Subject: A classroom robot for our clubs

Hello,

We run robotics clubs in schools. We own the robots, lend them out and mend them ourselves when they come back. We need 500 a year of a small wooden two-wheeled teaching robot with a friendly face. It comes as a kit that pupils of ten and up build with hand tools and then program. There should be no soldering in class and no glue that has to dry.

Our lessons are written for Arduino boards, and loading code over USB must not mean opening the robot. It drives at 0.15 to 0.3 m/s on tables and floors and up a 1 in 10 ramp, carrying up to 100 g of the pupils' own electronics on top, wired to its controller. It follows 15 mm black tape under room light, and notices a wall from 5 cm to 2 m ahead.

Pupils are rough drivers. They go from full speed ahead straight into full reverse on the flat, and the robot must stay on its wheels. They also leave it pushing against a wall, which must not ruin it.

It runs on 6 V from cells that any shop sells, and a child changes them without tools. One set should last three hours of lesson driving, and driving flat out should take about 3 W. A switch on the outside cuts all power, and bumping into a wall must not work it.

Each robot is stored in a compartment 140 mm long, 125 wide and 110 high. With cells it should weigh no more than 500 g, because small children carry trays of them.

Motors and wheels are what we replace most. A motor should be changed in ten minutes with hand tools, and a broken body or wheel part should be cheap to replace singly. The parts of one kit, without cells, should cost no more than 50 euros.

Regards,
Workshop manager

**Design reasoning**

I start with what the wheels must do. I allow 440 g for the robot, so with 100 g on top it weighs 0.54 × 9.81 = 5.3 N. The ramp asks 0.53 N, and rolling at a cautious 5% another 0.26 N. On a 75 mm wheel that is 0.79 × 0.0375 / 2 = 0.015 N m each. One turn covers 236 mm, so 0.3 m/s is 76 rpm.

A standard-size continuous servo turns at about 60 rpm, or 0.24 m/s, and is too slow. The yellow 48:1 "TT" gearmotor runs free at 200 rpm on 6 V, stalls at 0.08 N m, and I rate it at 0.025 lasting. On spent cells at 4 V it still gives 133 × (1 − 0.015/0.053) = about 95 rpm on the ramp. It is also among the cheapest geared motors there are, which suits both the kit price and the repair shelf.

**Where the cells go**

Four AA cells give 6 V. AAA cells hold less than half the charge and won't last three hours. The AA holder is 62 × 58 mm, and it decides the layout.

Low down would be the natural place for it. The two gearboxes leave only 33.8 mm between them, so it would have to stand behind them. Even with the axle pushed forward to 20 mm behind the face, the box becomes 20 + 54 + 58 + 3.5 = 135.5 mm long. The tyres, then 17.5 mm ahead of the face, and the rear screw heads make that 155, and the compartment is 140.

So I use two storeys: motors on the floor level, and a deck above them with the control board in front and the cells at the rear. The box is then 119 long. The 71 mm inside width takes the holder with 4.5 mm on each side for wires. The cells also lie straight under the lid, where a child can reach them.

**Keeping the tail down**

The axle is 36 mm behind the face, and a 16 mm ball caster runs 70 mm behind the axle. I estimate the centre of mass at 27 mm behind the axle and 51 mm up. The weight then holds the tail down with 0.44 × 9.81 × 27 = 117 N mm.

In a sudden reversal the unrestrained motors could give their stall torque or more, 2 × 0.08 / 0.0375 = 4.3 N at the floor. That is 4.3 × 51 = 219 N mm, and the robot falls on its face wherever the tyres grip better than about 0.53. The holder is already 0.5 mm from the rear panel. A box lengthened to the compartment's limit would move the cells back by 9 mm, which adds only 0.107 × 9.81 × 9 = 9 N mm.

So the motor driver limits each side to 0.67 A, which is 0.037 N m at the wheel. The push drops to 2 N and the tipping moment to 101 N mm. With 100 g lying on the middle of the lid, the sums are about 121 against 140. The margin is thin, and the spinning rotors aren't in it. Nor is friction in the drives, which brakes too while the wheels still roll forward. By the free current of 0.2 A that makes 2 × 0.08 × 0.87 / 0.0375 = 3.7 N, or 189 N mm against the empty robot's 117. The rotors take up part of it, and how much must be worked out.

With the load over the axle or ahead of it, the load no longer helps, and the tail lifts. So the face's two lower fingers run on down as skids, 36 mm ahead of the axle and 5 mm above the ground. The foot of the ramp takes 36 × 0.1 = 3.6 mm of that. About the skids, with the load at the lid's front edge, the weight holds with 0.44 × 9.81 × (27 + 36) = 272 N mm. Once the robot has tipped the 8.5 degrees down to them, about 225 is left, against a tipping moment of 125, or 230 with that friction. But wheels that lift lose their push, and then only the skids drag. At a friction of 0.5, and with the whole weight on them, that makes 5.3 × 0.5 × 62 = 164 N mm. The blow as they land isn't in the sum.

The same limit protects a stalled motor. Its winding is 6 / 1.2 = 5 ohms, so it takes 0.67² × 5 = 2.2 W instead of 7.2.

Pupils write the robot's code, so I don't leave it to that code to switch a stalled motor off. A small chip on the control board, with a program of its own, cuts both motors for 4 s when either has drawn more than 0.5 A for 2 s. The ramp takes only 0.2 + 0.015 / 0.08 = 0.39 A. A reversal from the free speed of 0.79 m/s takes 0.54 × 1.58 / 2 = 0.43 s, the rotors apart, and a start on the ramp 0.54 × 0.79 / (2 − 0.79) = 0.35 s, so neither should trip it. A robot left pushing at full power then heats each motor with 2.2 × 2 / 6 = 0.7 W on average, where its lasting torque goes with 0.51² × 5 = 1.3 W. At lesson speeds a stalled motor may stay just under 0.5 A and is never cut off, but 0.5² × 5 = 1.25 W is within that by only 4%, on a rating I estimated. If the motor gets too hot, the 0.5 A must come down. Code that keeps stopping and starting the motors can escape the cut-off, and then only the limit's 2.2 W holds.

**A box that comes apart**

A glued box is cheaper by a dozen screws, but every motor change would break it. I cut the panels from 3 mm birch plywood with finger joints, and hold face, rear and floor with four M3 screws each, 10 mm long, or 20 where they also hold the face's bumpers. The nuts sit in T-slots in the side panels. A screw's axis lies 1.5 mm from the edge of the panel it passes, so a 3.2 mm hole would break out, and I make it an open notch.

The lid only lies in its fingers. Two 36 × 3 mm slots in it let jumper wires out from the control board.

At 500 a year, laser cutting needs no tooling, and a single replacement is cut from the same drawing. I therefore make all twenty-four wooden pieces from the same sheet, wheels included.

**A wheel made of sheet**

Each wheel has three discs. The middle one is 69 mm and carries a stretched 3 mm rubber cord. The outer two are 72 mm and trap the cord, which stands 1.5 mm beyond them.

The wheel needs a hub for the motor's flatted shaft. A moulded one would be neat, but a mould spread over 1,000 hubs a year adds euros to each. A fourth plywood layer with a double-D hole does the job. At the current limit the flats press the wood with 3 × 37 / (2 × 3 × 1.97²) = 4.8 MPa, and in a reversal with about 9. Birch plywood crushes at 20 or more. The hole is drawn 0.08 mm tight against backlash between hub and shaft, but a laser cut can vary by as much. Trial cuts must set the fit, and reversals show whether it wears.

Two M3 × 12 screws clamp the stack into flanged insert nuts in the hub. A 2.2 mm tapping screw, driven through the 4.5 mm centre hole, holds the wheel to the shaft.

The insert flanges pass 2.7 mm from the side panel, partly over the gearmotor's screws. A pan head is 2.4 high and would leave 0.3, less than plywood varies. Those M3 × 25 screws are countersunk.

**Eyes and tape**

An infrared distance sensor typically covers 10 to 80 cm, which misses both ends of the range. An HC-SR04 ultrasonic module reaches from 2 cm to 4 m, and its two 16 mm cans make the eyes, with a crooked smile cut below. It is screwed on 6 mm spacers to an upright plywood backing on the deck.

The eyes stand 5 mm proud and would take every bump. So a bumper of three plywood layers, 9 mm thick, stands on the face at each side of them. Two layers of thin sheet, 2.7 mm each, would lead the eyes by only 0.4 mm. The face's own screws hold the bumpers, and are countersunk so that wood meets the wall.

For the tape, two pairs of infrared emitter and receiver look down through the floor panel, 21 mm ahead of the axle. They are 20 mm apart, so they straddle 15 mm tape. Each lamp has its own bore through a plywood hood and the floor, which screens receiver from emitter. The controller reads with the emitters on and off and subtracts the room light.

**Boards, leads and building**

An Arduino Nano plugs into the control board. Its USB socket faces an opening in the right side, whose lower edge is 2.2 mm above the tyre. The slide switch sits behind the rear panel, in the battery lead. Its knob moves sideways and stands 1.5 mm proud, while the screw heads stand 2.4, so a wall meets the heads first.

Motor, battery, eye and line leads have plugs of 2, 3, 4 and 5 ways, so each kind fits only its own socket. At the ranger, though, the eye lead has a plain jumper plug, which put on back to front swaps 5 V and ground. It needs a key, which isn't in the model yet. Motor, eye and line leads rise through the deck's open front corners, the switch's wires pass a notch in its edge, and none crosses a moving joint.

The deck is fitted out first. The sides, with their motors, slide onto its tabs, then rear, face and bumpers go on, then the floor with caster and line board. Plugs, wheels, cells and lid come last. To change a motor, one undoes its axle screw, four floor screws and its own two, and pulls its plug and the line board's under the lid.

**Against the brief**

- Compartment: met. Over bumpers, wheel screws and rear screw heads it is 130.4 × 112.8 × 100 mm.
- Mass: met on the estimate of 440 g with cells.
- Speed and ramp: met by calculation, 0.015 N m needed against 0.025 lasting.
- Reversal without falling: to be tested on the first sample, empty and with the load on the middle and at the front edge of the lid. With 100 g over the axle or ahead of it the tail lifts by calculation, and perhaps empty or with the load on the middle too. The skids should catch the robot, with 225 N mm against 164 while they drag. If the clubs don't count that as staying on its wheels, the control board must brake more gently. A tall add-on uses up the margin too.
- Pushing against a wall: to be tested. The limit and the cut-off hold the heat of a steady push to 1.25 W a motor, whatever speed the pupils' code sets. Code that keeps stopping and starting the motors can escape the cut-off, and must be tried too. The bumpers meet the wall 4 mm before the eyes, and 3 mm where the sheet is thin.
- Wall sensing: met by the module's range. Tape following: to be tested, since the lamps sit more than 20 mm above the floor.
- 6 V, shop cells, no tools: met.
- About 3 W: two motors at 0.2 A free and 0.08 A of logic make 2.9 W, and rolling at 5% brings it to 3.5; to be tested under load. If it stays there, the control board must cap the motors' voltage.
- Three hours: to be tested. I expect 1.3 Ah down to 4 V, which allows 0.43 A on average.
- Switch: met on the cells, and a wall can't work it. With a USB cable plugged in, controller and sensors stay live, but the motors don't. I'd ask the clubs whether that will do.
- USB without opening: met.
- Wired add-ons: met. The control board has a header of 8 ways and one of 6 for them, 9.5 and 3.5 mm to the side of the lid's slots. A 14 mm jumper plug in either ends 7 mm under the lid, so its wires have room to turn and leave through the slots.
- Building without solder or drying glue: met. Both circuit boards and the motor and battery leads come soldered, and one wire clip is self-adhesive. Whether pupils of ten manage it with hand tools, the press-in inserts above all, is to be tried.
- Ten-minute motor change: seven screws; to be tested.
- 50 euros a kit, and cheap single parts: not costed. The single sheet, the plywood hub and the stock motor, ranger and controller serve it.

Two weaknesses I accept. The lid falls off if the robot is turned over, though the sides have spare T-slots for screwing it down. The two motor plugs can also be swapped, which does no harm but makes the robot drive the wrong way.

**Still open**

Needed before release: the clubs' answers about USB power and the skids, the key for the ranger's plug, the rotors' share, the tests named above and the costing of the kit.

design.py (build123d, millimetres) builds the pieces and their assembly, and ends with product, the parts list, where each made piece names the folder of its shop programs. Its other words: bodies: what moves as one, the first standing still; joins: how the copies of a body hold; joints: a tree, each at 0 in the pose drawn; flexible: thin and springy; rolls: how it runs on the floor; cables: drawn only; order: each copy with the way it comes from, and how far; show: about six seconds of the product at work; slack: loose by nature, but captive; along: threaded on before the wire is fixed; carries: the load of its use; yearly: how many are made in a year; spec: the ratings, loads, sizes and flows of such a product; drives: what moves each axis; tools: tool points with their payload. Part 1 of 2:

FILE: design.py
"""Wooden two-wheel teaching robot: a finger-jointed plywood box with ultrasonic eyes.

The face lies at y = 0 and looks toward -y; the left wheel is at +x.
"""

import math

from build123d import *


# Box
HEIGHT = 100
SHEET = 3
BOX_W = 77  # the face is square
BOX_L = 119
END_FINGERS = 5
SIDE_FINGERS = 7
FINGER_PLAY = 0.2
END_FINGER = BOX_W / END_FINGERS
SIDE_FINGER = BOX_L / SIDE_FINGERS
UNDER_Z = HEIGHT - BOX_W
FLOOR_Z = UNDER_Z + SHEET
MID_Z = HEIGHT - BOX_W / 2
MID_Y = BOX_L / 2
WALL_X = BOX_W / 2 - SHEET

# M3 screws (ISO 7045), nuts (ISO 4032) and their T-slots
M3 = 3
M3_HOLE = 3.2
NUT_AF = 5.5
NUT_H = 2.4
SLOT_DEPTH = 12.5
POCKET_AT = 6.5
POCKET_W = 5.8
POCKET_L = 2.7
SCREW_X = BOX_W / 2 - SHEET / 2
FLOOR_SCREW_Y = 47  # each way from the middle

# Face
EYE_Z = 76.5
EYE_PITCH = 26.5
EYE_HOLE = 16.6  # takes an HC-SR04 whose cans stand 26 to 27 apart
SMILE_CENTRE = (5, 65)  # x, z
SMILE_R = 23.5
SMILE_W = 6.4
SMILE_SPAN = 65
SMILE_TILT = 15
BUMPER_W = 11  # one at each side of the eyes, three layers thick, on the face's own screws
SKID_Z = 5  # the face's two lower fingers run down to here, and catch the robot when it tips
SKID_W = 12

# Lid
LID_SLOT = (36, 3)
LID_SLOT_YS = (28.5, 41.5)

# Wheels
AXLE_Y = 36
CORD = 3
MIDDLE_D = 69
DISC_D = 72
AXLE_Z = MIDDLE_D / 2 + CORD
WHEEL_GAP = 6.5
WHEEL_TURN = 2
WHEEL_SCREW_R = 18
CENTRE_HOLE = 4.5
WINDOW_R = (13.5, 27)
WINDOW_SPAN = (52, 58)  # degrees, at the inner and the outer radius
DISC_AT = SHEET + WHEEL_GAP  # from the gearbox's face, level with the shaft's end

# Hub: a fourth plywood layer, whose double-D hole takes the shaft; the wheel's two screws clamp it to the discs
HUB_D = 22
HUB_TIP_D = 10
HUB_AT = DISC_AT - SHEET
HUB_GRIP = 0.08  # tight on the shaft: a push by hand, and no backlash
AXLE_SCREW_HOLE = 2.5
AXLE_HEAD_HOLE = 5
# The wheel's nuts are flanged inserts, knurled into the hub: their thread reaches into the stack, whatever the sheets' thickness
WHEEL_NUT_BARREL = (4, 5)  # across, long
WHEEL_NUT_FLANGE = (7, 0.8)  # across, thick
BARREL_HOLE = WHEEL_NUT_BARREL[0] + 0.2  # in the inner disc

# TT gearmotor, 48:1; lengths run from the shaft toward the can
GEARBOX_H = 22.4
GEARBOX_W = 18.6
GEARBOX_END = 25.8
NECK_END = 37
CAP_END = 52
CAN_D = 20
CAN_W = 15
MOUNT_AT = 20.6
MOUNT_PITCH = 17.5
PIP_AT = 11
PIP_D = 4
SHAFT_D = 5.4
SHAFT_AF = 3.7
SHAFT_OUT = 9.5
SHAFT_FLAT_L = 7.5
SHAFT_PILOT = 1.7
SHAFT_HOLE = 8
TAG_AT = 49.5
TAG_PITCH = 8
TAG_L = 2.5
TAG_T = 0.4
CAN_FLAT_Z = -(GEARBOX_W + CAN_W) / 2  # the flat that carries the tags
SUNK_HEAD_D = 6.72  # ISO 10642 M3
COUNTERSINK = 7  # the wheel's nuts pass over the gearmotor's screws
HEAD_SUNK = (COUNTERSINK - SUNK_HEAD_D) / 2
WAVE_WASHER = (7, 0.5)  # DIN 137, as pressed flat
NUT_RELIEF = (6, 8)  # in the floor, under each gearbox's lower nut and washer

# Ball caster
CASTER_Y = 106
CASTER_H = UNDER_Z - SHEET
CASTER_PITCH = 38
CASTER_FLANGE = 1
CUP_D = 21
BALL_D = 16

# Deck: its tabs lie in the side panels, behind the wheels, and in the rear panel
DECK_Z = 51
DECK_TOP = DECK_Z + SHEET
DECK_FRONT = 11
TAB = 12
TAB_SLOT = (TAB + FINGER_PLAY, SHEET + 0.3)  # for the thickest sheet
SIDE_TAB_YS = (30, 46)
TAB_PITCH = 28  # of the rear tabs, and of the eye backing's screws
LEAD_WAY = (11, 15)  # open at both front corners; every plug passes
SWITCH_WAY = (4, 10)  # a notch in the edge, for the switch's wires
SWITCH_WAY_Y = 102
CLIP = (14, 7, 1)  # square, high, wall
CLIP_Y = 46

# Holder for four AA cells (IEC LR6), at the rear, where its weight keeps the tail down
HOLDER = (62, 58, 15)
HOLDER_Y = BOX_L - SHEET - 0.5 - HOLDER[1] / 2
HOLDER_WALL = 1.5
HOLDER_HOLE_PITCH = 20
CELL_D = 14.3
CELL_L = 50.3
CELL_BAY = 14.6  # the largest LR6 is 14.5
CELL_PITCH = 15
CELL_Z = HOLDER_WALL + CELL_D / 2
CRADLE_WRAP = 2.8  # the cradles reach past a cell's middle, and snap round it
CONTACT_T = 0.4
BUTTON_H = 0.8
LUG_L = 1.5
SPRING_PRESS = 0.3
HOLDER_IN = HOLDER[1] / 2 - HOLDER_WALL
SPRING_H = 2 * HOLDER_IN - CELL_L - BUTTON_H + SPRING_PRESS

# Main board, with an Arduino Nano in sockets
PCB = 1.6
MAIN_BOARD = (66, 36)
MAIN_Y = 38
MAIN_HOLE_PITCH = (58, 28)
POST_AF = 5
BOARD_POST = 12
BOARD_R = 2
MAIN_Z = DECK_TOP + BOARD_POST
HEADER_PITCH = 2.54
HEADER_W = 2.5
NANO = (17.8, 43.2)
NANO_X = (NANO[1] - MAIN_BOARD[0]) / 2  # it lies across the box, flush with the board's right edge
NANO_PINS = 15  # in each of two rows
NANO_ROWS = 6 * HEADER_PITCH
STRIP_H = 8.5
MODULE_STAND = 2.5
USB_SHELL = (7.7, 9.2, 4)  # Mini-B
USB_PROUD = 2
# Sockets: ways, x, y on the board, and turn. Each kind of lead has its own number of ways, and fits no other socket.
MAIN_SOCKETS = {
    "right motor": (2, 12.2, -13, 0),
    "left motor": (2, 20.9, -13, 0),
    "battery": (3, 19.7, 13, 180),
    "eyes": (4, 3.5, 13, 180),
    "line": (5, -17, -13, 0),
}
# Female headers for add-ons, J6 and J7, near the lid's slots: ways, x, y on the board
DIGITAL_HEADER = (8, -14.4, 13)
ANALOG_HEADER = (6, -0.5, -13)

# Line board: narrow-beam lamps look down through hood and floor panel, each in a bore of its own
LINE_BOARD = (46, 18)
LINE_Y = 15
LINE_HOLE_PITCH = 37
LINE_SOCKET = (5, 0, 0, 0)
LINE_Z = FLOOR_Z + SHEET
OPTIC_PITCH = (20, 7)  # from pair to pair, from receiver to emitter
OPTIC_HOLES = (4.2, 6.2)  # over the flanges of the 3 mm receiver and the 5 mm emitter
HOOD_WINDOW = (13, 4)  # for the socket's pins; its round ends leave a web to the emitters' bores

# JST XH sockets and plugs
XH_PITCH = 2.5
XH_PIN = 0.64
XH_CONTACT = 0.6  # grips the pin
PIN_HOLE = 1
XH_SOCKET_H = 7
XH_SEAT = 2
XH_MATED = 9.8
XH_PLUG_W = 4.1

# Slide switch, screwed behind the rear panel, and the opening for a Mini-B USB plug in the right side
SWITCH_Z = 38.5
SWITCH_BODY = (22, 13, 9)
SWITCH_HOLE_PITCH = 28.6
SWITCH_THREAD = 2.5
SWITCH_KNOB = (5.5, 7, 4.5)  # it stands 1.5 proud, and the box's screw heads 2.4
SWITCH_TRAVEL = 5.5
SWITCH_SLOT = (SWITCH_KNOB[0] + SWITCH_TRAVEL + 2, SWITCH_KNOB[1] + 1.5)
SWITCH_DEPTH = 13.5
SWITCH_TAG_PITCH = 7
USB_OPENING = (13, 10)
USB_Z = MAIN_Z + 2 * PCB + STRIP_H + MODULE_STAND + USB_SHELL[2] / 2

# HC-SR04 ultrasonic module
EYE_D = 16
EYE_L = 12
EYE_MOUTH = 13
EYE_WALL = 0.5
MESH_PITCH = 0.9
RANGER_BOARD = (45, 20)
CRYSTAL_H = 3.5
RANGER_Y = 7  # its board's front: the cans stand 5 proud
RANGER_HOLE = 2
RANGER_HOLE_PITCH = (41, 16.5)
RANGER_PINS = 4  # a right-angle header on its back, pointing down
RANGER_PINS_AT = -8.5
RANGER_PIN_STAND = 3.8  # from the board's back
RANGER_PIN_L = 6
JUMPER_L = 14  # the housing on its lead

# Four M1.6 screws hold the module on spacers to a backing, which stands in the deck on a tab and two T-slots
RANGER_SPACER = (4, 2, 6)  # across, bore, long
RANGER_SCREW_HOLE = 2.2
BACKING_Y = RANGER_Y + PCB + RANGER_SPACER[2]  # its front
BACKING_W = 50
BACKING_TOP = 89

# Wires
POWER_WIRE = 1.3  # 24 AWG
SIGNAL_WIRE = 1  # 28 AWG
WIRE_BEND = 4.5
LANE = 1.5
RUN_Z = 46  # under the deck
RISER_X, RISER_Y = 30, 16.5  # in the deck's front corners
LOOP_Z = 91  # over the plugs and the eye backing
EYE_RUN_Z = 47.5
EYE_RISER, EYE_LANE = (32, 4.1), (-2, 1.2)  # x and y of the first eye wire, and the step to the next
EYE_LOOP_Z = 94
GUTTER_XS = (32.8, 34.4)  # between the holder and the left side panel
SMILE_WIRE_AT = (5.5, 35.5)  # y, and the bottom of its loop

UP = (Align.CENTER, Align.CENTER, Align.MIN)
DOWN = (Align.CENTER, Align.CENTER, Align.MAX)
STANDING = (Align.CENTER, Align.MIN)
SIDES = (1, -1)  # left, right


def row(count, pitch):
    """Places of a centred row."""
    return [(k - (count - 1) / 2) * pitch for k in range(count)]


def pin_places(ways, x, y, turn):
    """Where a socket's pins stand on its board, pin 1 first."""
    return [(x + s * math.cos(math.radians(turn)), y + s * math.sin(math.radians(turn))) for s in row(ways, XH_PITCH)]


def t_slot():
    """Screw slot and nut pocket; the box's outer face is at x = 0 and the slot runs toward -x."""
    with BuildSketch() as slot:
        Rectangle(SLOT_DEPTH, M3_HOLE, align=(Align.MAX, Align.CENTER))
        with Locations((-POCKET_AT, 0)):
            Rectangle(POCKET_L, POCKET_W, align=(Align.MAX, Align.CENTER))
    return slot.sketch


def end_outline():
    """Face and rear: two fingers on each edge, and a screw notch in each side finger."""
    with BuildSketch() as outline:
        Rectangle(BOX_W, BOX_W)
        with GridLocations(2 * END_FINGER, BOX_W, 3, 2):
            Rectangle(END_FINGER + FINGER_PLAY, 2 * SHEET, mode=Mode.SUBTRACT)
        with GridLocations(BOX_W, 2 * END_FINGER, 2, 3):
            Rectangle(2 * SHEET, END_FINGER + FINGER_PLAY, mode=Mode.SUBTRACT)
        with GridLocations(BOX_W, 2 * END_FINGER, 2, 2):
            SlotCenterToCenter(SHEET, M3_HOLE, mode=Mode.SUBTRACT)
    return outline.sketch


def cover_outline():
    """Lid and floor: they own the box's corners, and have a screw notch in each."""
    with BuildSketch() as outline:
        Rectangle(BOX_W, BOX_L)
        with GridLocations(2 * END_FINGER, BOX_L, 2, 2):
            Rectangle(END_FINGER + FINGER_PLAY, 2 * SHEET, mode=Mode.SUBTRACT)
        with GridLocations(BOX_W, 2 * SIDE_FINGER, 2, 3):
            Rectangle(2 * SHEET, SIDE_FINGER + FINGER_PLAY, mode=Mode.SUBTRACT)
        with GridLocations(BOX_W, 2 * FLOOR_SCREW_Y, 2, 2):
            SlotCenterToCenter(SHEET, M3_HOLE, mode=Mode.SUBTRACT)
    return outline.sketch


def side_outline():
    """A side panel, with the front toward -x."""
    with BuildSketch() as outline:
        Rectangle(BOX_L, BOX_W)
        with GridLocations(2 * SIDE_FINGER, BOX_W, 4, 2):
            Rectangle(SIDE_FINGER + FINGER_PLAY, 2 * SHEET, mode=Mode.SUBTRACT)
        with GridLocations(BOX_L, 2 * END_FINGER, 2, 2):
            Rectangle(2 * SHEET, END_FINGER + FINGER_PLAY, mode=Mode.SUBTRACT)
        # T-slots for face and rear, then for floor and lid; the lid's stay empty
        with PolarLocations(BOX_L / 2, 2), GridLocations(0, 2 * END_FINGER, 1, 2):
            add(t_slot(), mode=Mode.SUBTRACT)
        with PolarLocations(BOX_W / 2, 2, start_angle=90), GridLocations(0, 2 * FLOOR_SCREW_Y, 1, 2):
            add(t_slot(), mode=Mode.SUBTRACT)
        # The gearmotor's shaft and pip and the deck's tabs lie behind the wheel
        with Locations((AXLE_Y - MID_Y, AXLE_Z - MID_Z)):
            Circle(SHAFT_HOLE / 2, mode=Mode.SUBTRACT)
            with Locations((PIP_AT, 0)):
                Circle(PIP_D / 2 + 0.2, mode=Mode.SUBTRACT)
        with Locations([(y - MID_Y, DECK_Z - MID_Z) for y in SIDE_TAB_YS]):
            Rectangle(*TAB_SLOT, align=STANDING, mode=Mode.SUBTRACT)
    return outline.sketch


def motor_holes(side):
    """Where a gearmotor's two screws enter the outer face of the left (1) or the right (-1) side panel."""
    return [(side * (AXLE_Y + MOUNT_AT - MID_Y), AXLE_Z + z - MID_Z, SHEET) for z in row(2, MOUNT_PITCH)]


def optic_bores():
    """One bore for each lamp of the line board, and its two screw holes."""
    with BuildSketch() as bores:
        for y, diameter in zip(row(2, OPTIC_PITCH[1]), OPTIC_HOLES):
            with Locations([(x, y) for x in row(2, OPTIC_PITCH[0])]):
                Circle(diameter / 2)
        with GridLocations(LINE_HOLE_PITCH, 0, 2, 1):
            Circle(M3_HOLE / 2)
    return bores.sketch


def disc_outline(diameter, centre_hole, screw_hole=M3_HOLE):
    """A wheel layer with its centre hole and two screw holes."""
    with BuildSketch() as disc:
        Circle(diameter / 2)
        Circle(centre_hole / 2, mode=Mode.SUBTRACT)
        with GridLocations(0, 2 * WHEEL_SCREW_R, 1, 2):
            Circle(screw_hole / 2, mode=Mode.SUBTRACT)
    return disc.sketch


def flatted(diameter, across):
    """A circle with two flats, which face along x."""
    with BuildSketch() as section:
        Circle(diameter / 2)
        Rectangle(across, diameter, mode=Mode.INTERSECT)
    return section.sketch


def caster_outline():
    """The caster's flange: round, with two ears."""
    with BuildSketch() as outline:
        Circle(CUP_D / 2 + 2)
        SlotCenterToCenter(CASTER_PITCH, 10)
        fillet(outline.vertices().filter_by(lambda v: abs(v.X) < CUP_D / 2 + 2), 6)
        with GridLocations(CASTER_PITCH, 0, 2, 1):
            Circle(M3_HOLE / 2, mode=Mode.SUBTRACT)
    return outline.sketch


# ---------------------------------------------------------------- Plywood


def make_face_panel():
    with BuildPart() as panel:
        with BuildSketch():
            add(end_outline())
            with Locations([(x, SKID_Z - MID_Z) for x in row(2, 2 * END_FINGER)]):  # skids, which pass the floor's notches
                RectangleRounded(SKID_W, FLOOR_Z + 2 * SHEET - SKID_Z, 3, align=STANDING)
            with Locations([(x, EYE_Z - MID_Z) for x in row(2, EYE_PITCH)]):
                Circle(EYE_HOLE / 2, mode=Mode.SUBTRACT)
            with BuildLine(mode=Mode.PRIVATE) as smile:
                CenterArc((SMILE_CENTRE[0], SMILE_CENTRE[1] - MID_Z), SMILE_R, 270 - SMILE_TILT - SMILE_SPAN / 2, SMILE_SPAN)
            SlotArc(smile.edge(), SMILE_W, mode=Mode.SUBTRACT)
        extrude(amount=SHEET)
    return panel.part


def make_bumper_layer():
    with BuildPart() as layer:
        with BuildSketch():
            SlotCenterToCenter(2 * END_FINGER, BUMPER_W, rotation=90)
            with GridLocations(0, 2 * END_FINGER, 1, 2):
                Circle(M3_HOLE / 2, mode=Mode.SUBTRACT)
        extrude(amount=SHEET)
    return layer.part


def make_bumper_front():  # the outermost layer, which takes the screws' heads
    with BuildPart() as front:
        with BuildSketch():
            SlotCenterToCenter(2 * END_FINGER, BUMPER_W, rotation=90)
        extrude(amount=SHEET)
        with Locations([(0, y, SHEET) for y in row(2, 2 * END_FINGER)]):
            CounterSinkHole(M3_HOLE / 2, COUNTERSINK / 2, counter_sink_angle=90)
    return front.part


def make_rear_panel():
    with BuildPart() as panel:
        with BuildSketch():
            add(end_outline())
            with Locations((0, SWITCH_Z - MID_Z)):
                RectangleRounded(*SWITCH_SLOT, 1, mode=Mode.SUBTRACT)
                with GridLocations(SWITCH_HOLE_PITCH, 0, 2, 1):
                    Circle(M3_HOLE / 2, mode=Mode.SUBTRACT)
            with Locations([(x, DECK_Z - MID_Z) for x in row(2, TAB_PITCH)]):
                Rectangle(*TAB_SLOT, align=STANDING, mode=Mode.SUBTRACT)
        extrude(amount=SHEET)
    return panel.part


def make_side_panel():
    with BuildPart() as panel:
        extrude(side_outline(), amount=SHEET)
        with Locations(motor_holes(1)):
            CounterSinkHole(M3_HOLE / 2, COUNTERSINK / 2, counter_sink_angle=90)
    return panel.part


def make_right_side_panel():
    with BuildPart() as panel:
        with BuildSketch():
            add(side_outline())
            with Locations((MAIN_Y - MID_Y, USB_Z - MID_Z)):  # over the wheel
                RectangleRounded(*USB_OPENING, 1.5, mode=Mode.SUBTRACT)
            mirror(about=Plane.YZ, mode=Mode.REPLACE)
        extrude(amount=SHEET, dir=(0, 0, 1))
        with Locations(motor_holes(-1)):
            CounterSinkHole(M3_HOLE / 2, COUNTERSINK / 2, counter_sink_angle=90)
    return panel.part


def make_lid():
    with BuildPart() as panel:
        with BuildSketch():
            add(cover_outline())
            with Locations([(0, y - MID_Y) for y in LID_SLOT_YS]):
                Rectangle(*LID_SLOT, mode=Mode.SUBTRACT)
        extrude(amount=SHEET)
    return panel.part


BOARD_POSTS = [(x, MAIN_Y + y) for y in row(2, MAIN_HOLE_PITCH[1]) for x in row(2, MAIN_HOLE_PITCH[0])]
CASTER_SCREWS = [(x, CASTER_Y) for x in row(2, CASTER_PITCH)]
LINE_SCREWS = [(x, LINE_Y) for x in row(2, LINE_HOLE_PITCH)]
HOLDER_SCREWS = [(0, HOLDER_Y + y) for y in row(2, HOLDER_HOLE_PITCH)]
BACKING_SCREWS = [(x, BACKING_Y + SHEET / 2) for x in row(2, TAB_PITCH)]


def make_floor_panel():
    with BuildPart() as panel:
        with BuildSketch():
            add(cover_outline())
            with Locations([(x, y - MID_Y) for x, y in CASTER_SCREWS]):
                Circle(M3_HOLE / 2, mode=Mode.SUBTRACT)
            with Locations((0, LINE_Y - MID_Y)):
                add(optic_bores(), mode=Mode.SUBTRACT)
            with Locations([(side * (WALL_X - GEARBOX_W - NUT_H / 2), AXLE_Y + MOUNT_AT - MID_Y) for side in SIDES]):
                RectangleRounded(*NUT_RELIEF, 1.5, mode=Mode.SUBTRACT)
        extrude(amount=SHEET)
    return panel.part


def make_deck():
    width, rear = 2 * WALL_X - FINGER_PLAY, MID_Y - SHEET - FINGER_PLAY / 2
    with BuildPart() as deck:
        with BuildSketch():
            with Locations((0, DECK_FRONT - MID_Y)):
                Rectangle(width, rear + MID_Y - DECK_FRONT, align=STANDING)
            with Locations([(0, y - MID_Y) for y in SIDE_TAB_YS]):
                Rectangle(BOX_W, TAB)
            with Locations([(x, rear) for x in row(2, TAB_PITCH)]):
                Rectangle(TAB, MID_Y - rear, align=STANDING)
            with Locations([(x, SHEET - MID_Y) for x in row(2, 2 * WALL_X)]):
                RectangleRounded(2 * LEAD_WAY[0], 2 * LEAD_WAY[1], 1.5, mode=Mode.SUBTRACT)
            with Locations([(x, SWITCH_WAY_Y - MID_Y) for x in row(2, 2 * WALL_X)]):
                RectangleRounded(2 * SWITCH_WAY[0], SWITCH_WAY[1], 1.5, mode=Mode.SUBTRACT)
            with Locations([(x, y - MID_Y) for x, y in BOARD_POSTS + HOLDER_SCREWS + BACKING_SCREWS]):
                Circle(M3_HOLE / 2, mode=Mode.SUBTRACT)
            with Locations((0, DECK_FRONT - MID_Y)):  # a notch for the eye backing's tab and, in front of it, the ranger's plug
                Rectangle(TAB + FINGER_PLAY, BACKING_Y + SHEET + FINGER_PLAY / 2 - DECK_FRONT, align=STANDING, mode=Mode.SUBTRACT)
        extrude(amount=SHEET)
    return deck.part


def make_eye_backing():  # stands in the deck, whose underside is at y = 0
    with BuildPart() as backing:
        with BuildSketch() as outline:
            with Locations((0, SHEET)):
                Rectangle(BACKING_W, BACKING_TOP - DECK_TOP, align=STANDING)
            fillet(outline.vertices().group_by(Axis.Y)[-1], 3)
            Rectangle(TAB, SHEET, align=STANDING)
            with GridLocations(TAB_PITCH, 0, 2, 1):
                add(t_slot(), rotation=-90, mode=Mode.SUBTRACT)
            with Locations((0, EYE_Z - DECK_Z)), GridLocations(*RANGER_HOLE_PITCH, 2, 2):
                Circle(RANGER_SCREW_HOLE / 2, mode=Mode.SUBTRACT)
        extrude(amount=SHEET)
    return backing.part


def make_line_hood():  # lies between line board and floor panel, and screens each receiver from its emitter
    with BuildPart() as hood:
        with BuildSketch():
            RectangleRounded(*LINE_BOARD, BOARD_R)
            add(optic_bores(), mode=Mode.SUBTRACT)
            SlotOverall(*HOOD_WINDOW, mode=Mode.SUBTRACT)
        extrude(amount=SHEET)
    return hood.part


def make_caster_pad():
    with BuildPart() as pad:
        extrude(caster_outline(), amount=SHEET)
    return pad.part


def make_outer_disc():
    corners = [(r * math.cos(math.radians(span / 2)), r * math.sin(math.radians(span / 2))) for r, span in zip(WINDOW_R, WINDOW_SPAN)]
    (x0, y0), (x1, y1) = corners
    with BuildSketch() as window:
        with BuildLine():
            Polyline((x1, y1), (x0, y0), (x0, -y0), (x1, -y1))
            ThreePointArc((x1, -y1), (WINDOW_R[1], 0), (x1, y1))
        make_face()
    with BuildPart() as disc:
        with BuildSketch():
            add(disc_outline(DISC_D, CENTRE_HOLE))
            with PolarLocations(0, 4, start_angle=45):
                add(window.sketch, mode=Mode.SUBTRACT)
        extrude(amount=SHEET)
    return disc.part


def make_middle_disc():
    with BuildPart() as disc:
        extrude(disc_outline(MIDDLE_D, AXLE_HEAD_HOLE), amount=SHEET)
    return disc.part


def make_inner_disc():  # the axle screw draws it against the shaft's end
    with BuildPart() as disc:
        extrude(disc_outline(DISC_D, AXLE_SCREW_HOLE, BARREL_HOLE), amount=SHEET)
    return disc.part


def make_hub():  # fits the TT shaft, 5.4 with flats of 3.7
    with BuildPart() as hub:
        with BuildSketch() as outline:
            Circle(HUB_D / 2)
            SlotCenterToCenter(2 * WHEEL_SCREW_R, HUB_TIP_D, rotation=90)
            fillet(outline.vertices().filter_by(lambda v: abs(v.Y) < HUB_D / 2), 10)
            add(flatted(SHAFT_D - HUB_GRIP, SHAFT_AF - HUB_GRIP), mode=Mode.SUBTRACT)
            with GridLocations(0, 2 * WHEEL_SCREW_R, 1, 2):
                Circle(WHEEL_NUT_BARREL[0] / 2, mode=Mode.SUBTRACT)
        extrude(amount=SHEET)
    return hub.part


# ---------------------------------------------------------------- Circuit boards


def make_main_board():
    with BuildPart() as board:
        with BuildSketch():
            RectangleRounded(*MAIN_BOARD, BOARD_R)
            with GridLocations(*MAIN_HOLE_PITCH, 2, 2):
                Circle(M3_HOLE / 2, mode=Mode.SUBTRACT)
            with Locations([pin for socket in MAIN_SOCKETS.values() for pin in pin_places(*socket)]):
                Circle(PIN_HOLE / 2, mode=Mode.SUBTRACT)
            with Locations([(x + s, y) for ways, x, y in (DIGITAL_HEADER, ANALOG_HEADER) for s in row(ways, HEADER_PITCH)]):
                Circle(PIN_HOLE / 2, mode=Mode.SUBTRACT)
            with Locations((NANO_X, 0)), GridLocations(HEADER_PITCH, NANO_ROWS, NANO_PINS, 2):
                Circle(PIN_HOLE / 2, mode=Mode.SUBTRACT)
        extrude(amount=PCB)
    return board.part


def make_line_board():
    with BuildPart() as board:
        with BuildSketch():
            RectangleRounded(*LINE_BOARD, BOARD_R)
            with GridLocations(LINE_HOLE_PITCH, 0, 2, 1):
                Circle(M3_HOLE / 2, mode=Mode.SUBTRACT)
            with Locations(pin_places(*LINE_SOCKET)):
                Circle(PIN_HOLE / 2, mode=Mode.SUBTRACT)
        extrude(amount=PCB)
    return board.part


# ---------------------------------------------------------------- Bought: drives and caster
# A gearmotor's shaft lies on z, its mounting face at z = 0, its can toward +x.

MOTOR_MID = Plane.YZ.shift_origin((0, 0, -GEARBOX_W / 2))


def make_gearbox():
    with BuildPart() as case:
        with BuildSketch() as plan:
            with Locations((-GEARBOX_H / 2, 0)):
                Rectangle(GEARBOX_H / 2 + GEARBOX_END, GEARBOX_H, align=(Align.MIN, Align.CENTER))
            fillet(plan.vertices().group_by(Axis.X)[0], 5)
            Circle(SHAFT_D / 2 + 0.05, mode=Mode.SUBTRACT)
            with Locations([(MOUNT_AT, y) for y in row(2, MOUNT_PITCH)]):
                Circle(M3_HOLE / 2, mode=Mode.SUBTRACT)
        extrude(amount=-GEARBOX_W)
        with BuildSketch(MOTOR_MID.offset(GEARBOX_END)):  # the neck that holds the motor
            add(flatted(GEARBOX_H, GEARBOX_W - 1), rotation=90)
        extrude(amount=NECK_END - GEARBOX_END)
        with BuildSketch(Plane.XY.offset(-GEARBOX_W / 2)):  # nose tab
            with Locations((-GEARBOX_H / 2 - 2.5, 0)):
                Rectangle(5, 5)
                Circle(1.4, mode=Mode.SUBTRACT)
        extrude(amount=1.25, both=True)
        with Locations((PIP_AT, 0, 0)):
            Cylinder(PIP_D / 2, 2, align=UP)
        with Locations((0, 0, -GEARBOX_W / 2)):  # room of the output gear, between the two plain bearings
            Cylinder(9, GEARBOX_W - 6 + 0.2, mode=Mode.SUBTRACT)
    return case.part


def make_motor():  # 130-size can, with end cap and solder tags
    with BuildPart() as motor:
        with BuildSketch(MOTOR_MID.offset(NECK_END)):
            add(flatted(CAN_D, CAN_W), rotation=90)
        extrude(amount=CAP_END - NECK_END)
        with BuildSketch(MOTOR_MID.offset(CAP_END)):
            Circle(5)
        extrude(amount=2)
        with Locations([(TAG_AT, y, CAN_FLAT_Z) for y in row(2, TAG_PITCH)]):
            Box(2, TAG_T, TAG_L, align=DOWN)
    return motor.part


def make_output_shaft():
    with BuildPart() as shaft:
        with Locations((0, 0, -GEARBOX_W / 2)):
            Cylinder(SHAFT_D / 2, GEARBOX_W + 2 * SHAFT_OUT)
            Cylinder(8, GEARBOX_W - 6)  # output gear, teeth
        with Locations((0, 0, SHAFT_OUT - SHAFT_FLAT_L), (0, 0, -GEARBOX_W - SHAFT_OUT)), GridLocations(SHAFT_AF + 2, 0, 2, 1):  # flats
            Box(2, SHAFT_D, SHAFT_FLAT_L, align=UP, mode=Mode.SUBTRACT)
        with Locations((0, 0, SHAFT_OUT)):
            Cylinder(SHAFT_PILOT / 2, 8, align=DOWN, mode=Mode.SUBTRACT)
    return shaft.part


def make_tyre():
    with BuildPart() as tyre:
        Torus((MIDDLE_D + CORD) / 2, CORD / 2)
    return tyre.part


def make_caster_cup():  # the ball touches z = 0
    with BuildPart() as cup:
        with BuildSketch(Plane.XY.offset(CASTER_H)):
            add(caster_outline())
        extrude(amount=-CASTER_FLANGE)
        with Locations((0, 0, BALL_D / 4)):
            Cylinder(CUP_D / 2, CASTER_H - BALL_D / 4, align=UP)
        fillet(cup.edges().sort_by(Axis.Z)[0], 2.5)
        with Locations((0, 0, BALL_D / 2)):
            Sphere(BALL_D / 2 + 0.05, mode=Mode.SUBTRACT)
    return cup.part


def make_caster_ball():
    with BuildPart() as ball:
        Sphere(BALL_D / 2)
    return ball.part


# ---------------------------------------------------------------- Bought: electrics


def make_ranger_board():  # its front at z = 0
    with BuildPart() as board:
        with BuildSketch():
            Rectangle(*RANGER_BOARD)
            with GridLocations(*RANGER_HOLE_PITCH, 2, 2):
                Circle(RANGER_HOLE / 2, mode=Mode.SUBTRACT)
        extrude(amount=-PCB)
        with BuildSketch():  # crystal
            with Locations((0, 7.3)):
                SlotOverall(10.5, 4)
        extrude(amount=CRYSTAL_H)
        with Locations([(x, 1, -PCB) for x in row(3, 15)]):  # chips
            Box(4, 9, 1.5, align=DOWN)
    return board.part


def make_ranger_header():  # as sold on the module, whose back is at z = 0; its pins point to -y
    with BuildPart() as header:
        Box(RANGER_PINS * HEADER_PITCH, HEADER_W, HEADER_W, align=DOWN)
        with GridLocations(HEADER_PITCH, 0, RANGER_PINS, 1):
            Box(XH_PIN, XH_PIN, RANGER_PIN_STAND + XH_PIN / 2, align=DOWN)
            with Locations((0, 0, -RANGER_PIN_STAND)):
                Box(XH_PIN, HEADER_W / 2 + RANGER_PIN_L, XH_PIN, align=(Align.CENTER, Align.MAX, Align.CENTER))
    return header.part


def make_ranger_plug():  # a jumper housing; its mouth is at z = 0
    with BuildPart() as plug:
        Box(RANGER_PINS * HEADER_PITCH, HEADER_PITCH, JUMPER_L, align=UP)
        with GridLocations(HEADER_PITCH, 0, RANGER_PINS, 1):
            Box(XH_CONTACT, XH_CONTACT, RANGER_PIN_L + 1, align=UP, mode=Mode.SUBTRACT)
    return plug.part


def make_eye_can():
    with BuildPart() as can:
        Cylinder(EYE_D / 2, EYE_L, align=UP)
        fillet(can.edges().sort_by(Axis.Z)[-1], 0.7)
        with Locations((0, 0, 2)):
            Cylinder(EYE_D / 2 - EYE_WALL, EYE_L - 2 - EYE_WALL, align=UP, mode=Mode.SUBTRACT)
            Cylinder(EYE_MOUTH / 2, EYE_L, align=UP, mode=Mode.SUBTRACT)
            Cylinder(1.5, 5, align=UP)
        with Locations((0, 0, 7)):  # the cone that radiates
            Cone(1.5, 3.5, 2, align=UP)
    return can.part


def make_eye_mesh():  # the black liner of a can, with its gauze
    bore = EYE_D / 2 - EYE_WALL
    steps = row(13, MESH_PITCH)
    with BuildPart() as mesh:
        with BuildSketch():
            Circle(bore)
            with Locations([(x, y) for x in steps for y in steps if math.hypot(x, y) < EYE_MOUTH / 2 - 0.4]):
                Rectangle(MESH_PITCH / 2, MESH_PITCH / 2, mode=Mode.SUBTRACT)
        extrude(amount=-0.2)
        with BuildSketch():
            Circle(bore)
            Circle(EYE_MOUTH / 2, mode=Mode.SUBTRACT)
        extrude(amount=-(EYE_L - 2 - EYE_WALL))
    return mesh.part


def make_controller():  # Arduino Nano; the top of its sockets is at z = 0
    with BuildPart() as nano:
        with GridLocations(NANO_ROWS, 0, 2, 1):
            Box(HEADER_W, NANO_PINS * HEADER_PITCH, MODULE_STAND, align=UP)
        with Locations((0, 0, MODULE_STAND)):
            Box(*NANO, PCB, align=UP)
        with Locations((0, 0, -6)), GridLocations(NANO_ROWS, HEADER_PITCH, 2, NANO_PINS):
            Box(XH_PIN, XH_PIN, 11.5, align=UP)
        with Locations((0, 0, MODULE_STAND + PCB)):
            with Locations((0, 4)):  # ATmega328P
                Box(7, 7, 1, rotation=(0, 0, 45), align=UP)
            with Locations((0, -6)):  # reset button
                Box(6, 3.5, 2, align=UP)
    return nano.part


def female_strip(ways):
    """Female header along y; the main board's top is at z = 0."""
    with BuildPart() as strip:
        Box(HEADER_W, ways * HEADER_PITCH, STRIP_H, align=UP)
        with GridLocations(0, HEADER_PITCH, 1, ways):
            Box(XH_PIN, 0.4, 3, align=DOWN)
            with Locations((0, 0, STRIP_H)):
                Box(XH_CONTACT, XH_CONTACT, 6.5, align=DOWN, mode=Mode.SUBTRACT)
    return strip.part


def make_socket_strip():
    return female_strip(NANO_PINS)


def make_digital_header():
    return female_strip(DIGITAL_HEADER[0])


def make_analog_header():
    return female_strip(ANALOG_HEADER[0])


def make_usb_socket():  # its mouth at y = 0
    with BuildPart() as shell:
        Box(*USB_SHELL, align=(Align.CENTER, Align.MAX, Align.MIN))
        with Locations((0, 0, USB_SHELL[2] / 2)):
            Box(6.9, 12, 3.1, mode=Mode.SUBTRACT)
            Box(5, 6, 1.2, align=(Align.CENTER, Align.MAX, Align.CENTER))
    return shell.part


def make_battery_holder():
    with BuildPart() as holder:
        Box(*HOLDER, align=UP)
        with Locations((0, 0, HOLDER_WALL)):
            for y, length in ((0, 30), (-HOLDER_IN + 4, 8), (HOLDER_IN - 4, 8)):  # two cradles stay between these
                with Locations((0, y)):
                    Box(3 * CELL_PITCH + CELL_BAY, length, HOLDER[2], align=UP, mode=Mode.SUBTRACT)
        with Locations((0, 0, CELL_Z + CRADLE_WRAP)):
            Box(3 * CELL_PITCH + CELL_BAY, 2 * HOLDER_IN, HOLDER[2], align=UP, mode=Mode.SUBTRACT)
        with Locations((0, 0, CELL_Z)):
            with Locations((0, 0, (CELL_BAY - CELL_D) / 2)), GridLocations(CELL_PITCH, 0, 4, 1):
                Cylinder(CELL_BAY / 2 - 0.01, 2 * HOLDER_IN, rotation=(90, 0, 0), mode=Mode.SUBTRACT)
            with Locations([(x, HOLDER_IN) for x in row(2, 3 * CELL_PITCH)]):  # for the two lugs
                Cylinder(1, 4 * HOLDER_WALL, rotation=(90, 0, 0), mode=Mode.SUBTRACT)
        with GridLocations(0, HOLDER_HOLE_PITCH, 1, 2):
            Hole(M3_HOLE / 2)
    return holder.part


def cell_spring():
    """A conical contact spring as fitted, along z."""
    with BuildPart() as spring:
        with BuildSketch(Plane.XZ):
            Polygon((3, 0), (3.5, 0), (2.2, SPRING_H), (1.7, SPRING_H), align=None)
        revolve(axis=Axis.Z)
    return spring.part


def make_cell_bridge():  # joins one cell's minus to the next one's plus
    with BuildPart() as bridge:
        with BuildSketch():
            SlotCenterToCenter(CELL_PITCH, 8)
        extrude(amount=CONTACT_T)
        with Locations((-CELL_PITCH / 2, 0)):
            add(cell_spring())
        with Locations((CELL_PITCH / 2, 0)):
            Cylinder(2, BUTTON_H, align=UP)
    return bridge.part


def make_minus_terminal():
    with BuildPart() as terminal:
        Cylinder(4, CONTACT_T, align=UP)
        add(cell_spring())
        Cylinder(1, HOLDER_WALL + LUG_L, align=DOWN)
    return terminal.part


def make_plus_terminal():
    with BuildPart() as terminal:
        Cylinder(4, CONTACT_T, align=UP)
        Cylinder(2, BUTTON_H, align=UP)
        Cylinder(1, HOLDER_WALL + LUG_L, align=DOWN)
    return terminal.part


def make_cell():
    with BuildPart() as cell:
        Cylinder(CELL_D / 2, CELL_L - 1.2, align=UP)
        chamfer(cell.edges().filter_by(GeomType.CIRCLE), 0.4)
        Cylinder(2.55, CELL_L, align=UP)
    return cell.part


def make_switch():  # drawn switched on; its ears lie on the panel's inside, at z = 0
    with BuildPart() as switch:
        with BuildSketch():
            RectangleRounded(SWITCH_HOLE_PITCH + 6.4, SWITCH_BODY[1], 3)
        extrude(amount=-0.8)
        Box(*SWITCH_BODY, align=DOWN)
        with GridLocations(SWITCH_HOLE_PITCH, 0, 2, 1):  # tapped collars
            Cylinder(2.3, SWITCH_THREAD, align=DOWN)
            Hole(M3 / 2)
        with GridLocations(SWITCH_TAG_PITCH, 0, 2, 1):
            Box(0.8, 3, SWITCH_DEPTH, align=DOWN)
        with Locations((SWITCH_TRAVEL / 2, 0)):
            Box(*SWITCH_KNOB, align=UP)
    return switch.part


def xh_socket(ways):
    """JST XH top-entry header; the board's top is at z = 0."""
    span = (ways - 1) * XH_PITCH
    with BuildPart() as socket:
        with Locations((0, -0.525)):
            Box(span + 4.9, 5.75, XH_SOCKET_H, align=UP)
        with Locations((0, -0.525, XH_SEAT)):
            Box(span + 3.2, XH_PLUG_W, XH_SOCKET_H, align=UP, mode=Mode.SUBTRACT)
        with Locations([(x, 2, XH_SEAT + 1) for x in row(2, span)]):  # keyways
            Box(1, 2, XH_SOCKET_H, align=UP, mode=Mode.SUBTRACT)
        with Locations([(x, 0, -3.4) for x in row(ways, XH_PITCH)]):
            Box(XH_PIN, XH_PIN, 9.4, align=UP)
    return socket.part


def xh_plug(ways):
    """JST XH crimp housing, as it stands in its header."""
    span = (ways - 1) * XH_PITCH
    with BuildPart() as plug:
        with Locations((0, -0.525, XH_SEAT)):
            Box(span + 3.2, XH_PLUG_W, XH_MATED - XH_SEAT, align=UP)
        with Locations((0, -0.525, XH_MATED)):  # grip
            Box(span + 4.8, XH_PLUG_W, 1, align=DOWN)
        with Locations([(x, 1.8, XH_SEAT + 1.5) for x in row(2, span)]):  # keys
            Box(0.8, 1, 5, align=UP)
        with Locations([(x, 0, XH_SEAT) for x in row(ways, XH_PITCH)]):
            Box(XH_CONTACT, XH_CONTACT, 5, align=UP, mode=Mode.SUBTRACT)
    return plug.part


def make_motor_socket():
    return xh_socket(MAIN_SOCKETS["left motor"][0])


def make_motor_plug():
    return xh_plug(MAIN_SOCKETS["left motor"][0])


def make_power_socket():
    return xh_socket(MAIN_SOCKETS["battery"][0])


def make_power_plug():
    return xh_plug(MAIN_SOCKETS["battery"][0])


def make_eye_socket():
    return xh_socket(MAIN_SOCKETS["eyes"][0])


def make_eye_plug():
    return xh_plug(MAIN_SOCKETS["eyes"][0])


def make_line_socket():
    return xh_socket(MAIN_SOCKETS["line"][0])


def make_line_plug():
    return xh_plug(MAIN_SOCKETS["line"][0])


# ---------------------------------------------------------------- Bought: fasteners


def pan_screw(d, length, head_d, head_h, tip_d, tip_l):
    """Pan head with a cross recess; it bears on z = 0."""
    with BuildPart() as screw:
        with BuildSketch(Plane.XZ):
            with BuildLine():
                Polyline((0, head_h), (0, -length), (tip_d / 2, -length), (d / 2, tip_l - length), (d / 2, 0), (head_d / 2, 0), (head_d / 2, head_h * 0.45))
                RadiusArc((head_d / 2, head_h * 0.45), (head_d * 0.29, head_h), -head_h * 0.7)
                Line((head_d * 0.29, head_h), (0, head_h))
            make_face()
        revolve(axis=Axis.Z)
        for plane in (Plane.XZ, Plane.YZ):
            with BuildSketch(plane):
                with Locations((0, head_h)):
                    Trapezoid(head_d * 0.55, head_h * 0.7, 58, rotation=180, align=(Align.CENTER, Align.MIN))
            extrude(amount=d / 8, both=True, mode=Mode.SUBTRACT)
    return screw.part


def m3_screw(length):
    return pan_screw(M3, length, 5.6, 2.4, 2.3, 0.35)


def make_button_screw():  # ISO 7380 M3 x 8: a low head, which keeps clear of cells and gearboxes
    with BuildPart() as screw:
        with BuildSketch(Plane.XZ):
            with BuildLine():
                Polyline((1.15, 1.65), (0, 1.65), (0, -8), (1.15, -8), (M3 / 2, -7.65), (M3 / 2, 0), (2.85, 0), (2.85, 0.3))
                RadiusArc((2.85, 0.3), (1.15, 1.65), -3.2)
            make_face()
        revolve(axis=Axis.Z)
        with BuildSketch(Plane.XY.offset(1.65)):
            RegularPolygon(1, 6, major_radius=False)
        extrude(amount=-1.1, mode=Mode.SUBTRACT)
    return screw.part


def make_short_screw():
    return m3_screw(10)


def make_wheel_screw():
    return m3_screw(12)


def sunk_screw(length):
    """ISO 10642 M3; the top of its head is at z = 0."""
    with BuildPart() as screw:
        with BuildSketch(Plane.XZ):
            Polygon((0, 0), (0, -length), (1.2, -length), (M3 / 2, 0.3 - length), (M3 / 2, (M3 - SUNK_HEAD_D) / 2), (SUNK_HEAD_D / 2, 0), align=None)
        revolve(axis=Axis.Z)
        with BuildSketch():
            RegularPolygon(1, 6, major_radius=False)
        extrude(amount=-1.1, mode=Mode.SUBTRACT)
    return screw.part


def make_motor_screw():
    return sunk_screw(25)


def make_bumper_screw():
    return sunk_screw(20)


def make_axle_screw():
    return pan_screw(2.2, 9.5, 4.2, 1.8, 0.4, 1.8)


def make_ranger_screw():
    return pan_screw(1.6, 12, 3.2, 1.3, 1.2, 0.2)


def hex_nut(d, across, height):
    """A hexagon nut with chamfered corners; it stands on z = 0."""
    with BuildPart() as nut:
        with BuildSketch(Plane.XZ) as section:
            with Locations((d / 2, 0)):
                Rectangle(across * 0.58 - d / 2, height, align=Align.MIN)
            chamfer(section.vertices().group_by(Axis.X)[-1], across * 0.07)
        revolve(axis=Axis.Z)
        with BuildSketch():
            RegularPolygon(across / 2, 6, major_radius=False)
        extrude(amount=height, mode=Mode.INTERSECT)
    return nut.part


def make_nut():
    return hex_nut(M3, NUT_AF, NUT_H)


def make_wheel_nut():  # its flange bears on z = 0, and its knurl is drawn at the root
    with BuildPart() as nut:
        Cylinder(WHEEL_NUT_FLANGE[0] / 2, WHEEL_NUT_FLANGE[1], align=UP)
        Cylinder(WHEEL_NUT_BARREL[0] / 2, WHEEL_NUT_BARREL[1], align=DOWN)
        chamfer(nut.edges().sort_by(Axis.Z)[0], 0.3)
        Hole(M3 / 2)
    return nut.part


def make_ranger_nut():
    return hex_nut(1.6, 3.2, 1.3)


def make_ranger_spacer():
    across, bore, length = RANGER_SPACER
    with BuildPart() as spacer:
        Cylinder(across / 2, length, align=UP)
        Hole(bore / 2)
    return spacer.part


def make_wave_washer():
    with BuildPart() as washer:
        Cylinder(WAVE_WASHER[0] / 2, WAVE_WASHER[1], align=UP)
        Hole(M3_HOLE / 2)
    return washer.part


def make_board_post():
    with BuildPart() as post:
        with BuildSketch():
            RegularPolygon(POST_AF / 2, 6, major_radius=False)
            Circle(M3 / 2, mode=Mode.SUBTRACT)
        extrude(amount=BOARD_POST)
    return post.part


def make_wire_clip():  # open at one side; its sticky face is at z = 0
    size, height, wall = CLIP
    with BuildPart() as clip:
        Box(size, size, wall, align=DOWN)
        with BuildSketch(Plane.XZ):
            with Locations((0, -height / 2)):
                RectangleRounded(size, height, 2 * wall)
                RectangleRounded(size - 2 * wall, height - 2 * wall, wall, mode=Mode.SUBTRACT)
            with Locations((size / 2, -1.5 * wall)):
                Rectangle(4 * wall, wall, mode=Mode.SUBTRACT)
        extrude(amount=size / 4, both=True)
    return clip.part


# ---------------------------------------------------------------- Places


def frame(origin, x_dir, z_dir):
    return Plane(origin=origin, x_dir=x_dir, z_dir=z_dir).location


def from_below(x, y, z):
    return frame((x, y, z), (1, 0, 0), (0, 0, -1))


def on_board(board, socket):
    return board * Location((socket[1], socket[2], PCB), (0, 0, socket[3]))


AXLES = [frame((side * WALL_X, AXLE_Y, AXLE_Z), (0, 1, 0), (side, 0, 0)) for side in SIDES]
WHEELS = [axle * Rot(0, 0, -side * WHEEL_TURN) for axle, side in zip(AXLES, SIDES)]
MOTOR_BOLTS = [axle * Pos(MOUNT_AT, y, 0) for axle in AXLES for y in row(2, MOUNT_PITCH)]
WHEEL_BOLTS = [wheel * Pos(0, y, DISC_AT) for wheel in WHEELS for y in row(2, 2 * WHEEL_SCREW_R)]
# The screws in T-slots: four in the floor, four in the rear, four in the face, which also hold the bumpers
T_BOLTS = [from_below(side * SCREW_X, MID_Y + y, UNDER_Z) for y in row(2, 2 * FLOOR_SCREW_Y) for side in SIDES]
T_BOLTS += [frame((side * SCREW_X, y, MID_Z + z), (1, 0, 0), (0, out, 0)) for y, out in ((BOX_L, 1), (0, -1)) for z in row(2, 2 * END_FINGER) for side in SIDES]
BACKING_BOLTS = [from_below(x, y, DECK_Z) * Rot(0, 0, 90) for x, y in BACKING_SCREWS]
RANGER = frame((0, RANGER_Y, EYE_Z), (1, 0, 0), (0, -1, 0))
RANGER_BOLTS = [RANGER * Pos(x, y, 0) for y in row(2, RANGER_HOLE_PITCH[1]) for x in row(2, RANGER_HOLE_PITCH[0])]
RANGER_HEADER = RANGER * Pos(0, RANGER_PINS_AT, -PCB)
RANGER_PLUG = RANGER_HEADER * frame((0, -HEADER_W / 2, -RANGER_PIN_STAND), (1, 0, 0), (0, -1, 0))
SWITCH = frame((0, BOX_L - SHEET, SWITCH_Z), (1, 0, 0), (0, 1, 0))
MAIN = Location((0, MAIN_Y, MAIN_Z))
LINE = Location((0, LINE_Y, LINE_Z))
NANO_PLACE = MAIN * Location((NANO_X, 0, PCB), (0, 0, 90))
CELL_XS = row(4, CELL_PITCH)
HOLDER_PLACE = Location((0, HOLDER_Y, DECK_TOP), (0, 0, 180))  # its lugs point forward
POWER_PLACE = on_board(MAIN, MAIN_SOCKETS["battery"])
MOTOR_PLACES = [on_board(MAIN, MAIN_SOCKETS[name]) for name in ("left motor", "right motor")]
EYE_PLACE = on_board(MAIN, MAIN_SOCKETS["eyes"])
LINE_PLACES = [on_board(MAIN, MAIN_SOCKETS["line"]), on_board(LINE, LINE_SOCKET)]


def in_holder(x, end, off=0):
    """On the holder's wall with the lugs (1) or the one opposite (-1), at the cells' height, looking inward."""
    return HOLDER_PLACE * frame((x, end * (HOLDER_IN - off), CELL_Z), (1, 0, 0), (0, -end, 0))

if __name__ == "__main__":
    outer_disc, middle_disc, inner_disc, hub, tyre = make_outer_disc(), make_middle_disc(), make_inner_disc(), make_hub(), make_tyre()
    gearbox, motor, output_shaft = make_gearbox(), make_motor(), make_output_shaft()
    eye_can, eye_mesh, cell, cell_bridge = make_eye_can(), make_eye_mesh(), make_cell(), make_cell_bridge()
    motor_socket, line_socket, socket_strip = make_motor_socket(), make_line_socket(), make_socket_strip()
    motor_plug, line_plug = make_motor_plug(), make_line_plug()
    ranger_screw, ranger_spacer, ranger_nut = make_ranger_screw(), make_ranger_spacer(), make_ranger_nut()
    short_screw, wheel_screw, motor_screw, axle_screw, nut = make_short_screw(), make_wheel_screw(), make_motor_screw(), make_axle_screw(), make_nut()
    button_screw, wheel_nut, wave_washer, board_post = make_button_screw(), make_wheel_nut(), make_wave_washer(), make_board_post()
    bumper_layer, bumper_front, bumper_screw = make_bumper_layer(), make_bumper_front(), make_bumper_screw()

    assembly = Compound(children=[
        Location((0, MID_Y, UNDER_Z)) * make_floor_panel(),  # Floor panel-1
        frame((WALL_X, MID_Y, MID_Z), (0, 1, 0), (1, 0, 0)) * make_side_panel(),  # Side panel-1
        frame((-WALL_X, MID_Y, MID_Z), (0, -1, 0), (-1, 0, 0)) * make_right_side_panel(),  # Right side panel-1
        frame((0, SHEET, MID_Z), (1, 0, 0), (0, -1, 0)) * make_face_panel(),  # Face panel-1
        frame((0, BOX_L - SHEET, MID_Z), (-1, 0, 0), (0, 1, 0)) * make_rear_panel(),  # Rear panel-1
        Location((0, MID_Y, HEIGHT - SHEET)) * make_lid(),  # Lid-1
        *[bolt * short_screw for bolt in T_BOLTS[:8]],  # Short screw
        *[bolt * from_below(0, 0, -POCKET_AT) * nut for bolt in T_BOLTS],  # Nut
        # Bumpers
        *[frame((side * SCREW_X, -k * SHEET, MID_Z), (1, 0, 0), (0, -1, 0)) * bumper_layer for side in SIDES for k in range(2)],  # Bumper layer
        *[frame((side * SCREW_X, -2 * SHEET, MID_Z), (1, 0, 0), (0, -1, 0)) * bumper_front for side in SIDES],  # Bumper front
        *[bolt * Pos(0, 0, 3 * SHEET - HEAD_SUNK) * bumper_screw for bolt in T_BOLTS[8:]],  # Bumper screw
        # Drives
        *[axle * gearbox for axle in AXLES],  # Gearbox
        *[axle * motor for axle in AXLES],  # Motor
        *[wheel * output_shaft for wheel in WHEELS],  # Output shaft
        *[bolt * Pos(0, 0, SHEET - HEAD_SUNK) * motor_screw for bolt in MOTOR_BOLTS],  # Motor screw
        *[bolt * from_below(0, 0, -GEARBOX_W) * wave_washer for bolt in MOTOR_BOLTS],  # Wave washer
        *[bolt * from_below(0, 0, -GEARBOX_W - WAVE_WASHER[1]) * nut for bolt in MOTOR_BOLTS],  # Nut
        # Wheels
        *[wheel * Pos(0, 0, HUB_AT) * hub for wheel in WHEELS],  # Hub
        *[wheel * Pos(0, 0, DISC_AT) * inner_disc for wheel in WHEELS],  # Inner disc
        *[wheel * Pos(0, 0, DISC_AT + SHEET) * middle_disc for wheel in WHEELS],  # Middle disc
        *[wheel * Pos(0, 0, DISC_AT + 1.5 * SHEET) * tyre for wheel in WHEELS],  # Tyre
        *[wheel * Pos(0, 0, DISC_AT + 2 * SHEET) * outer_disc for wheel in WHEELS],  # Outer disc
        *[bolt * Pos(0, 0, 3 * SHEET) * wheel_screw for bolt in WHEEL_BOLTS],  # Wheel screw
        *[bolt * from_below(0, 0, -SHEET) * wheel_nut for bolt in WHEEL_BOLTS],  # Wheel nut
        *[wheel * Pos(0, 0, DISC_AT + SHEET) * axle_screw for wheel in WHEELS],  # Axle screw
        # Caster
        Location((0, CASTER_Y, CASTER_H)) * make_caster_pad(),  # Caster pad-1
        Location((0, CASTER_Y, 0)) * make_caster_cup(),  # Caster cup-1
        Location((0, CASTER_Y, BALL_D / 2)) * make_caster_ball(),  # Caster ball-1
        *[from_below(x, y, CASTER_H - CASTER_FLANGE) * short_screw for x, y in CASTER_SCREWS],  # Short screw
        *[Location((x, y, FLOOR_Z)) * nut for x, y in CASTER_SCREWS],  # Nut
        # Line board
        Location((0, LINE_Y, FLOOR_Z)) * make_line_hood(),  # Line hood-1
        LINE * make_line_board(),  # Line board-1
        *[from_below(x, y, UNDER_Z) * short_screw for x, y in LINE_SCREWS],  # Short screw
        *[Location((x, y, LINE_Z + PCB)) * nut for x, y in LINE_SCREWS],  # Nut
        # Deck
        Location((0, MID_Y, DECK_Z)) * make_deck(),  # Deck-1
        Location((0, CLIP_Y, DECK_Z)) * make_wire_clip(),  # Wire clip-1
        frame((0, BACKING_Y + SHEET, DECK_Z), (1, 0, 0), (0, -1, 0)) * make_eye_backing(),  # Eye backing-1
        *[bolt * short_screw for bolt in BACKING_BOLTS],  # Short screw
        *[bolt * from_below(0, 0, -POCKET_AT) * nut for bolt in BACKING_BOLTS],  # Nut
        # Battery
        HOLDER_PLACE * make_battery_holder(),  # Battery holder-1
        *[in_holder(x, end) * cell_bridge for x, end in zip(row(3, CELL_PITCH), (-1, 1, -1))],  # Cell bridge
        in_holder(CELL_XS[0], 1) * make_plus_terminal(),  # Plus terminal-1
        in_holder(CELL_XS[-1], 1) * make_minus_terminal(),  # Minus terminal-1
        *[in_holder(x, end, SPRING_H - SPRING_PRESS) * cell for x, end in zip(CELL_XS, (-1, 1, -1, 1))],  # Cell
        *[Location((x, y, DECK_TOP + HOLDER_WALL)) * button_screw for x, y in HOLDER_SCREWS],  # Button screw
        *[from_below(x, y, DECK_Z) * nut for x, y in HOLDER_SCREWS],  # Nut
        SWITCH * make_switch(),  # Switch-1
        *[SWITCH * Pos(x, 0, SHEET) * button_screw for x in row(2, SWITCH_HOLE_PITCH)],  # Button screw
        # Main board
        *[Location((x, y, DECK_TOP)) * board_post for x, y in BOARD_POSTS],  # Board post
        *[from_below(x, y, DECK_Z) * button_screw for x, y in BOARD_POSTS],  # Button screw
        MAIN * make_main_board(),  # Main board-1
        *[Location((x, y, MAIN_Z + PCB)) * button_screw for x, y in BOARD_POSTS],  # Button screw
        *[NANO_PLACE * Pos(x, 0, 0) * socket_strip for x in row(2, NANO_ROWS)],  # Socket strip
        MAIN * Location((DIGITAL_HEADER[1], DIGITAL_HEADER[2], PCB), (0, 0, 90)) * make_digital_header(),  # Digital header-1
        MAIN * Location((ANALOG_HEADER[1], ANALOG_HEADER[2], PCB), (0, 0, 90)) * make_analog_header(),  # Analog header-1
        NANO_PLACE * Pos(0, 0, STRIP_H) * make_controller(),  # Controller-1
        NANO_PLACE * Pos(0, NANO[1] / 2 + USB_PROUD, STRIP_H + MODULE_STAND + PCB) * make_usb_socket(),  # USB socket-1
        POWER_PLACE * make_power_socket(),  # Power socket-1
        POWER_PLACE * make_power_plug(),  # Power plug-1
        *[place * motor_socket for place in MOTOR_PLACES],  # Motor socket
        *[place * motor_plug for place in MOTOR_PLACES],  # Motor plug
        EYE_PLACE * make_eye_socket(),  # Eye socket-1
        EYE_PLACE * make_eye_plug(),  # Eye plug-1
        *[place * line_socket for place in LINE_PLACES],  # Line socket
        *[place * line_plug for place in LINE_PLACES],  # Line plug
        # Eyes
        RANGER * make_ranger_board(),  # Ranger board-1
        RANGER_HEADER * make_ranger_header(),  # Ranger header-1
        RANGER_PLUG * make_ranger_plug(),  # Ranger plug-1
        *[RANGER * Pos(x, 0, 0) * eye_can for x in row(2, EYE_PITCH)],  # Eye can
        *[RANGER * Pos(x, 0, EYE_L - EYE_WALL) * eye_mesh for x in row(2, EYE_PITCH)],  # Eye mesh
        *[bolt * ranger_screw for bolt in RANGER_BOLTS],  # Ranger screw
        *[bolt * from_below(0, 0, -PCB) * ranger_spacer for bolt in RANGER_BOLTS],  # Ranger spacer
        *[bolt * from_below(0, 0, RANGER_Y - BACKING_Y - SHEET) * ranger_nut for bolt in RANGER_BOLTS],  # Ranger nut
    ])
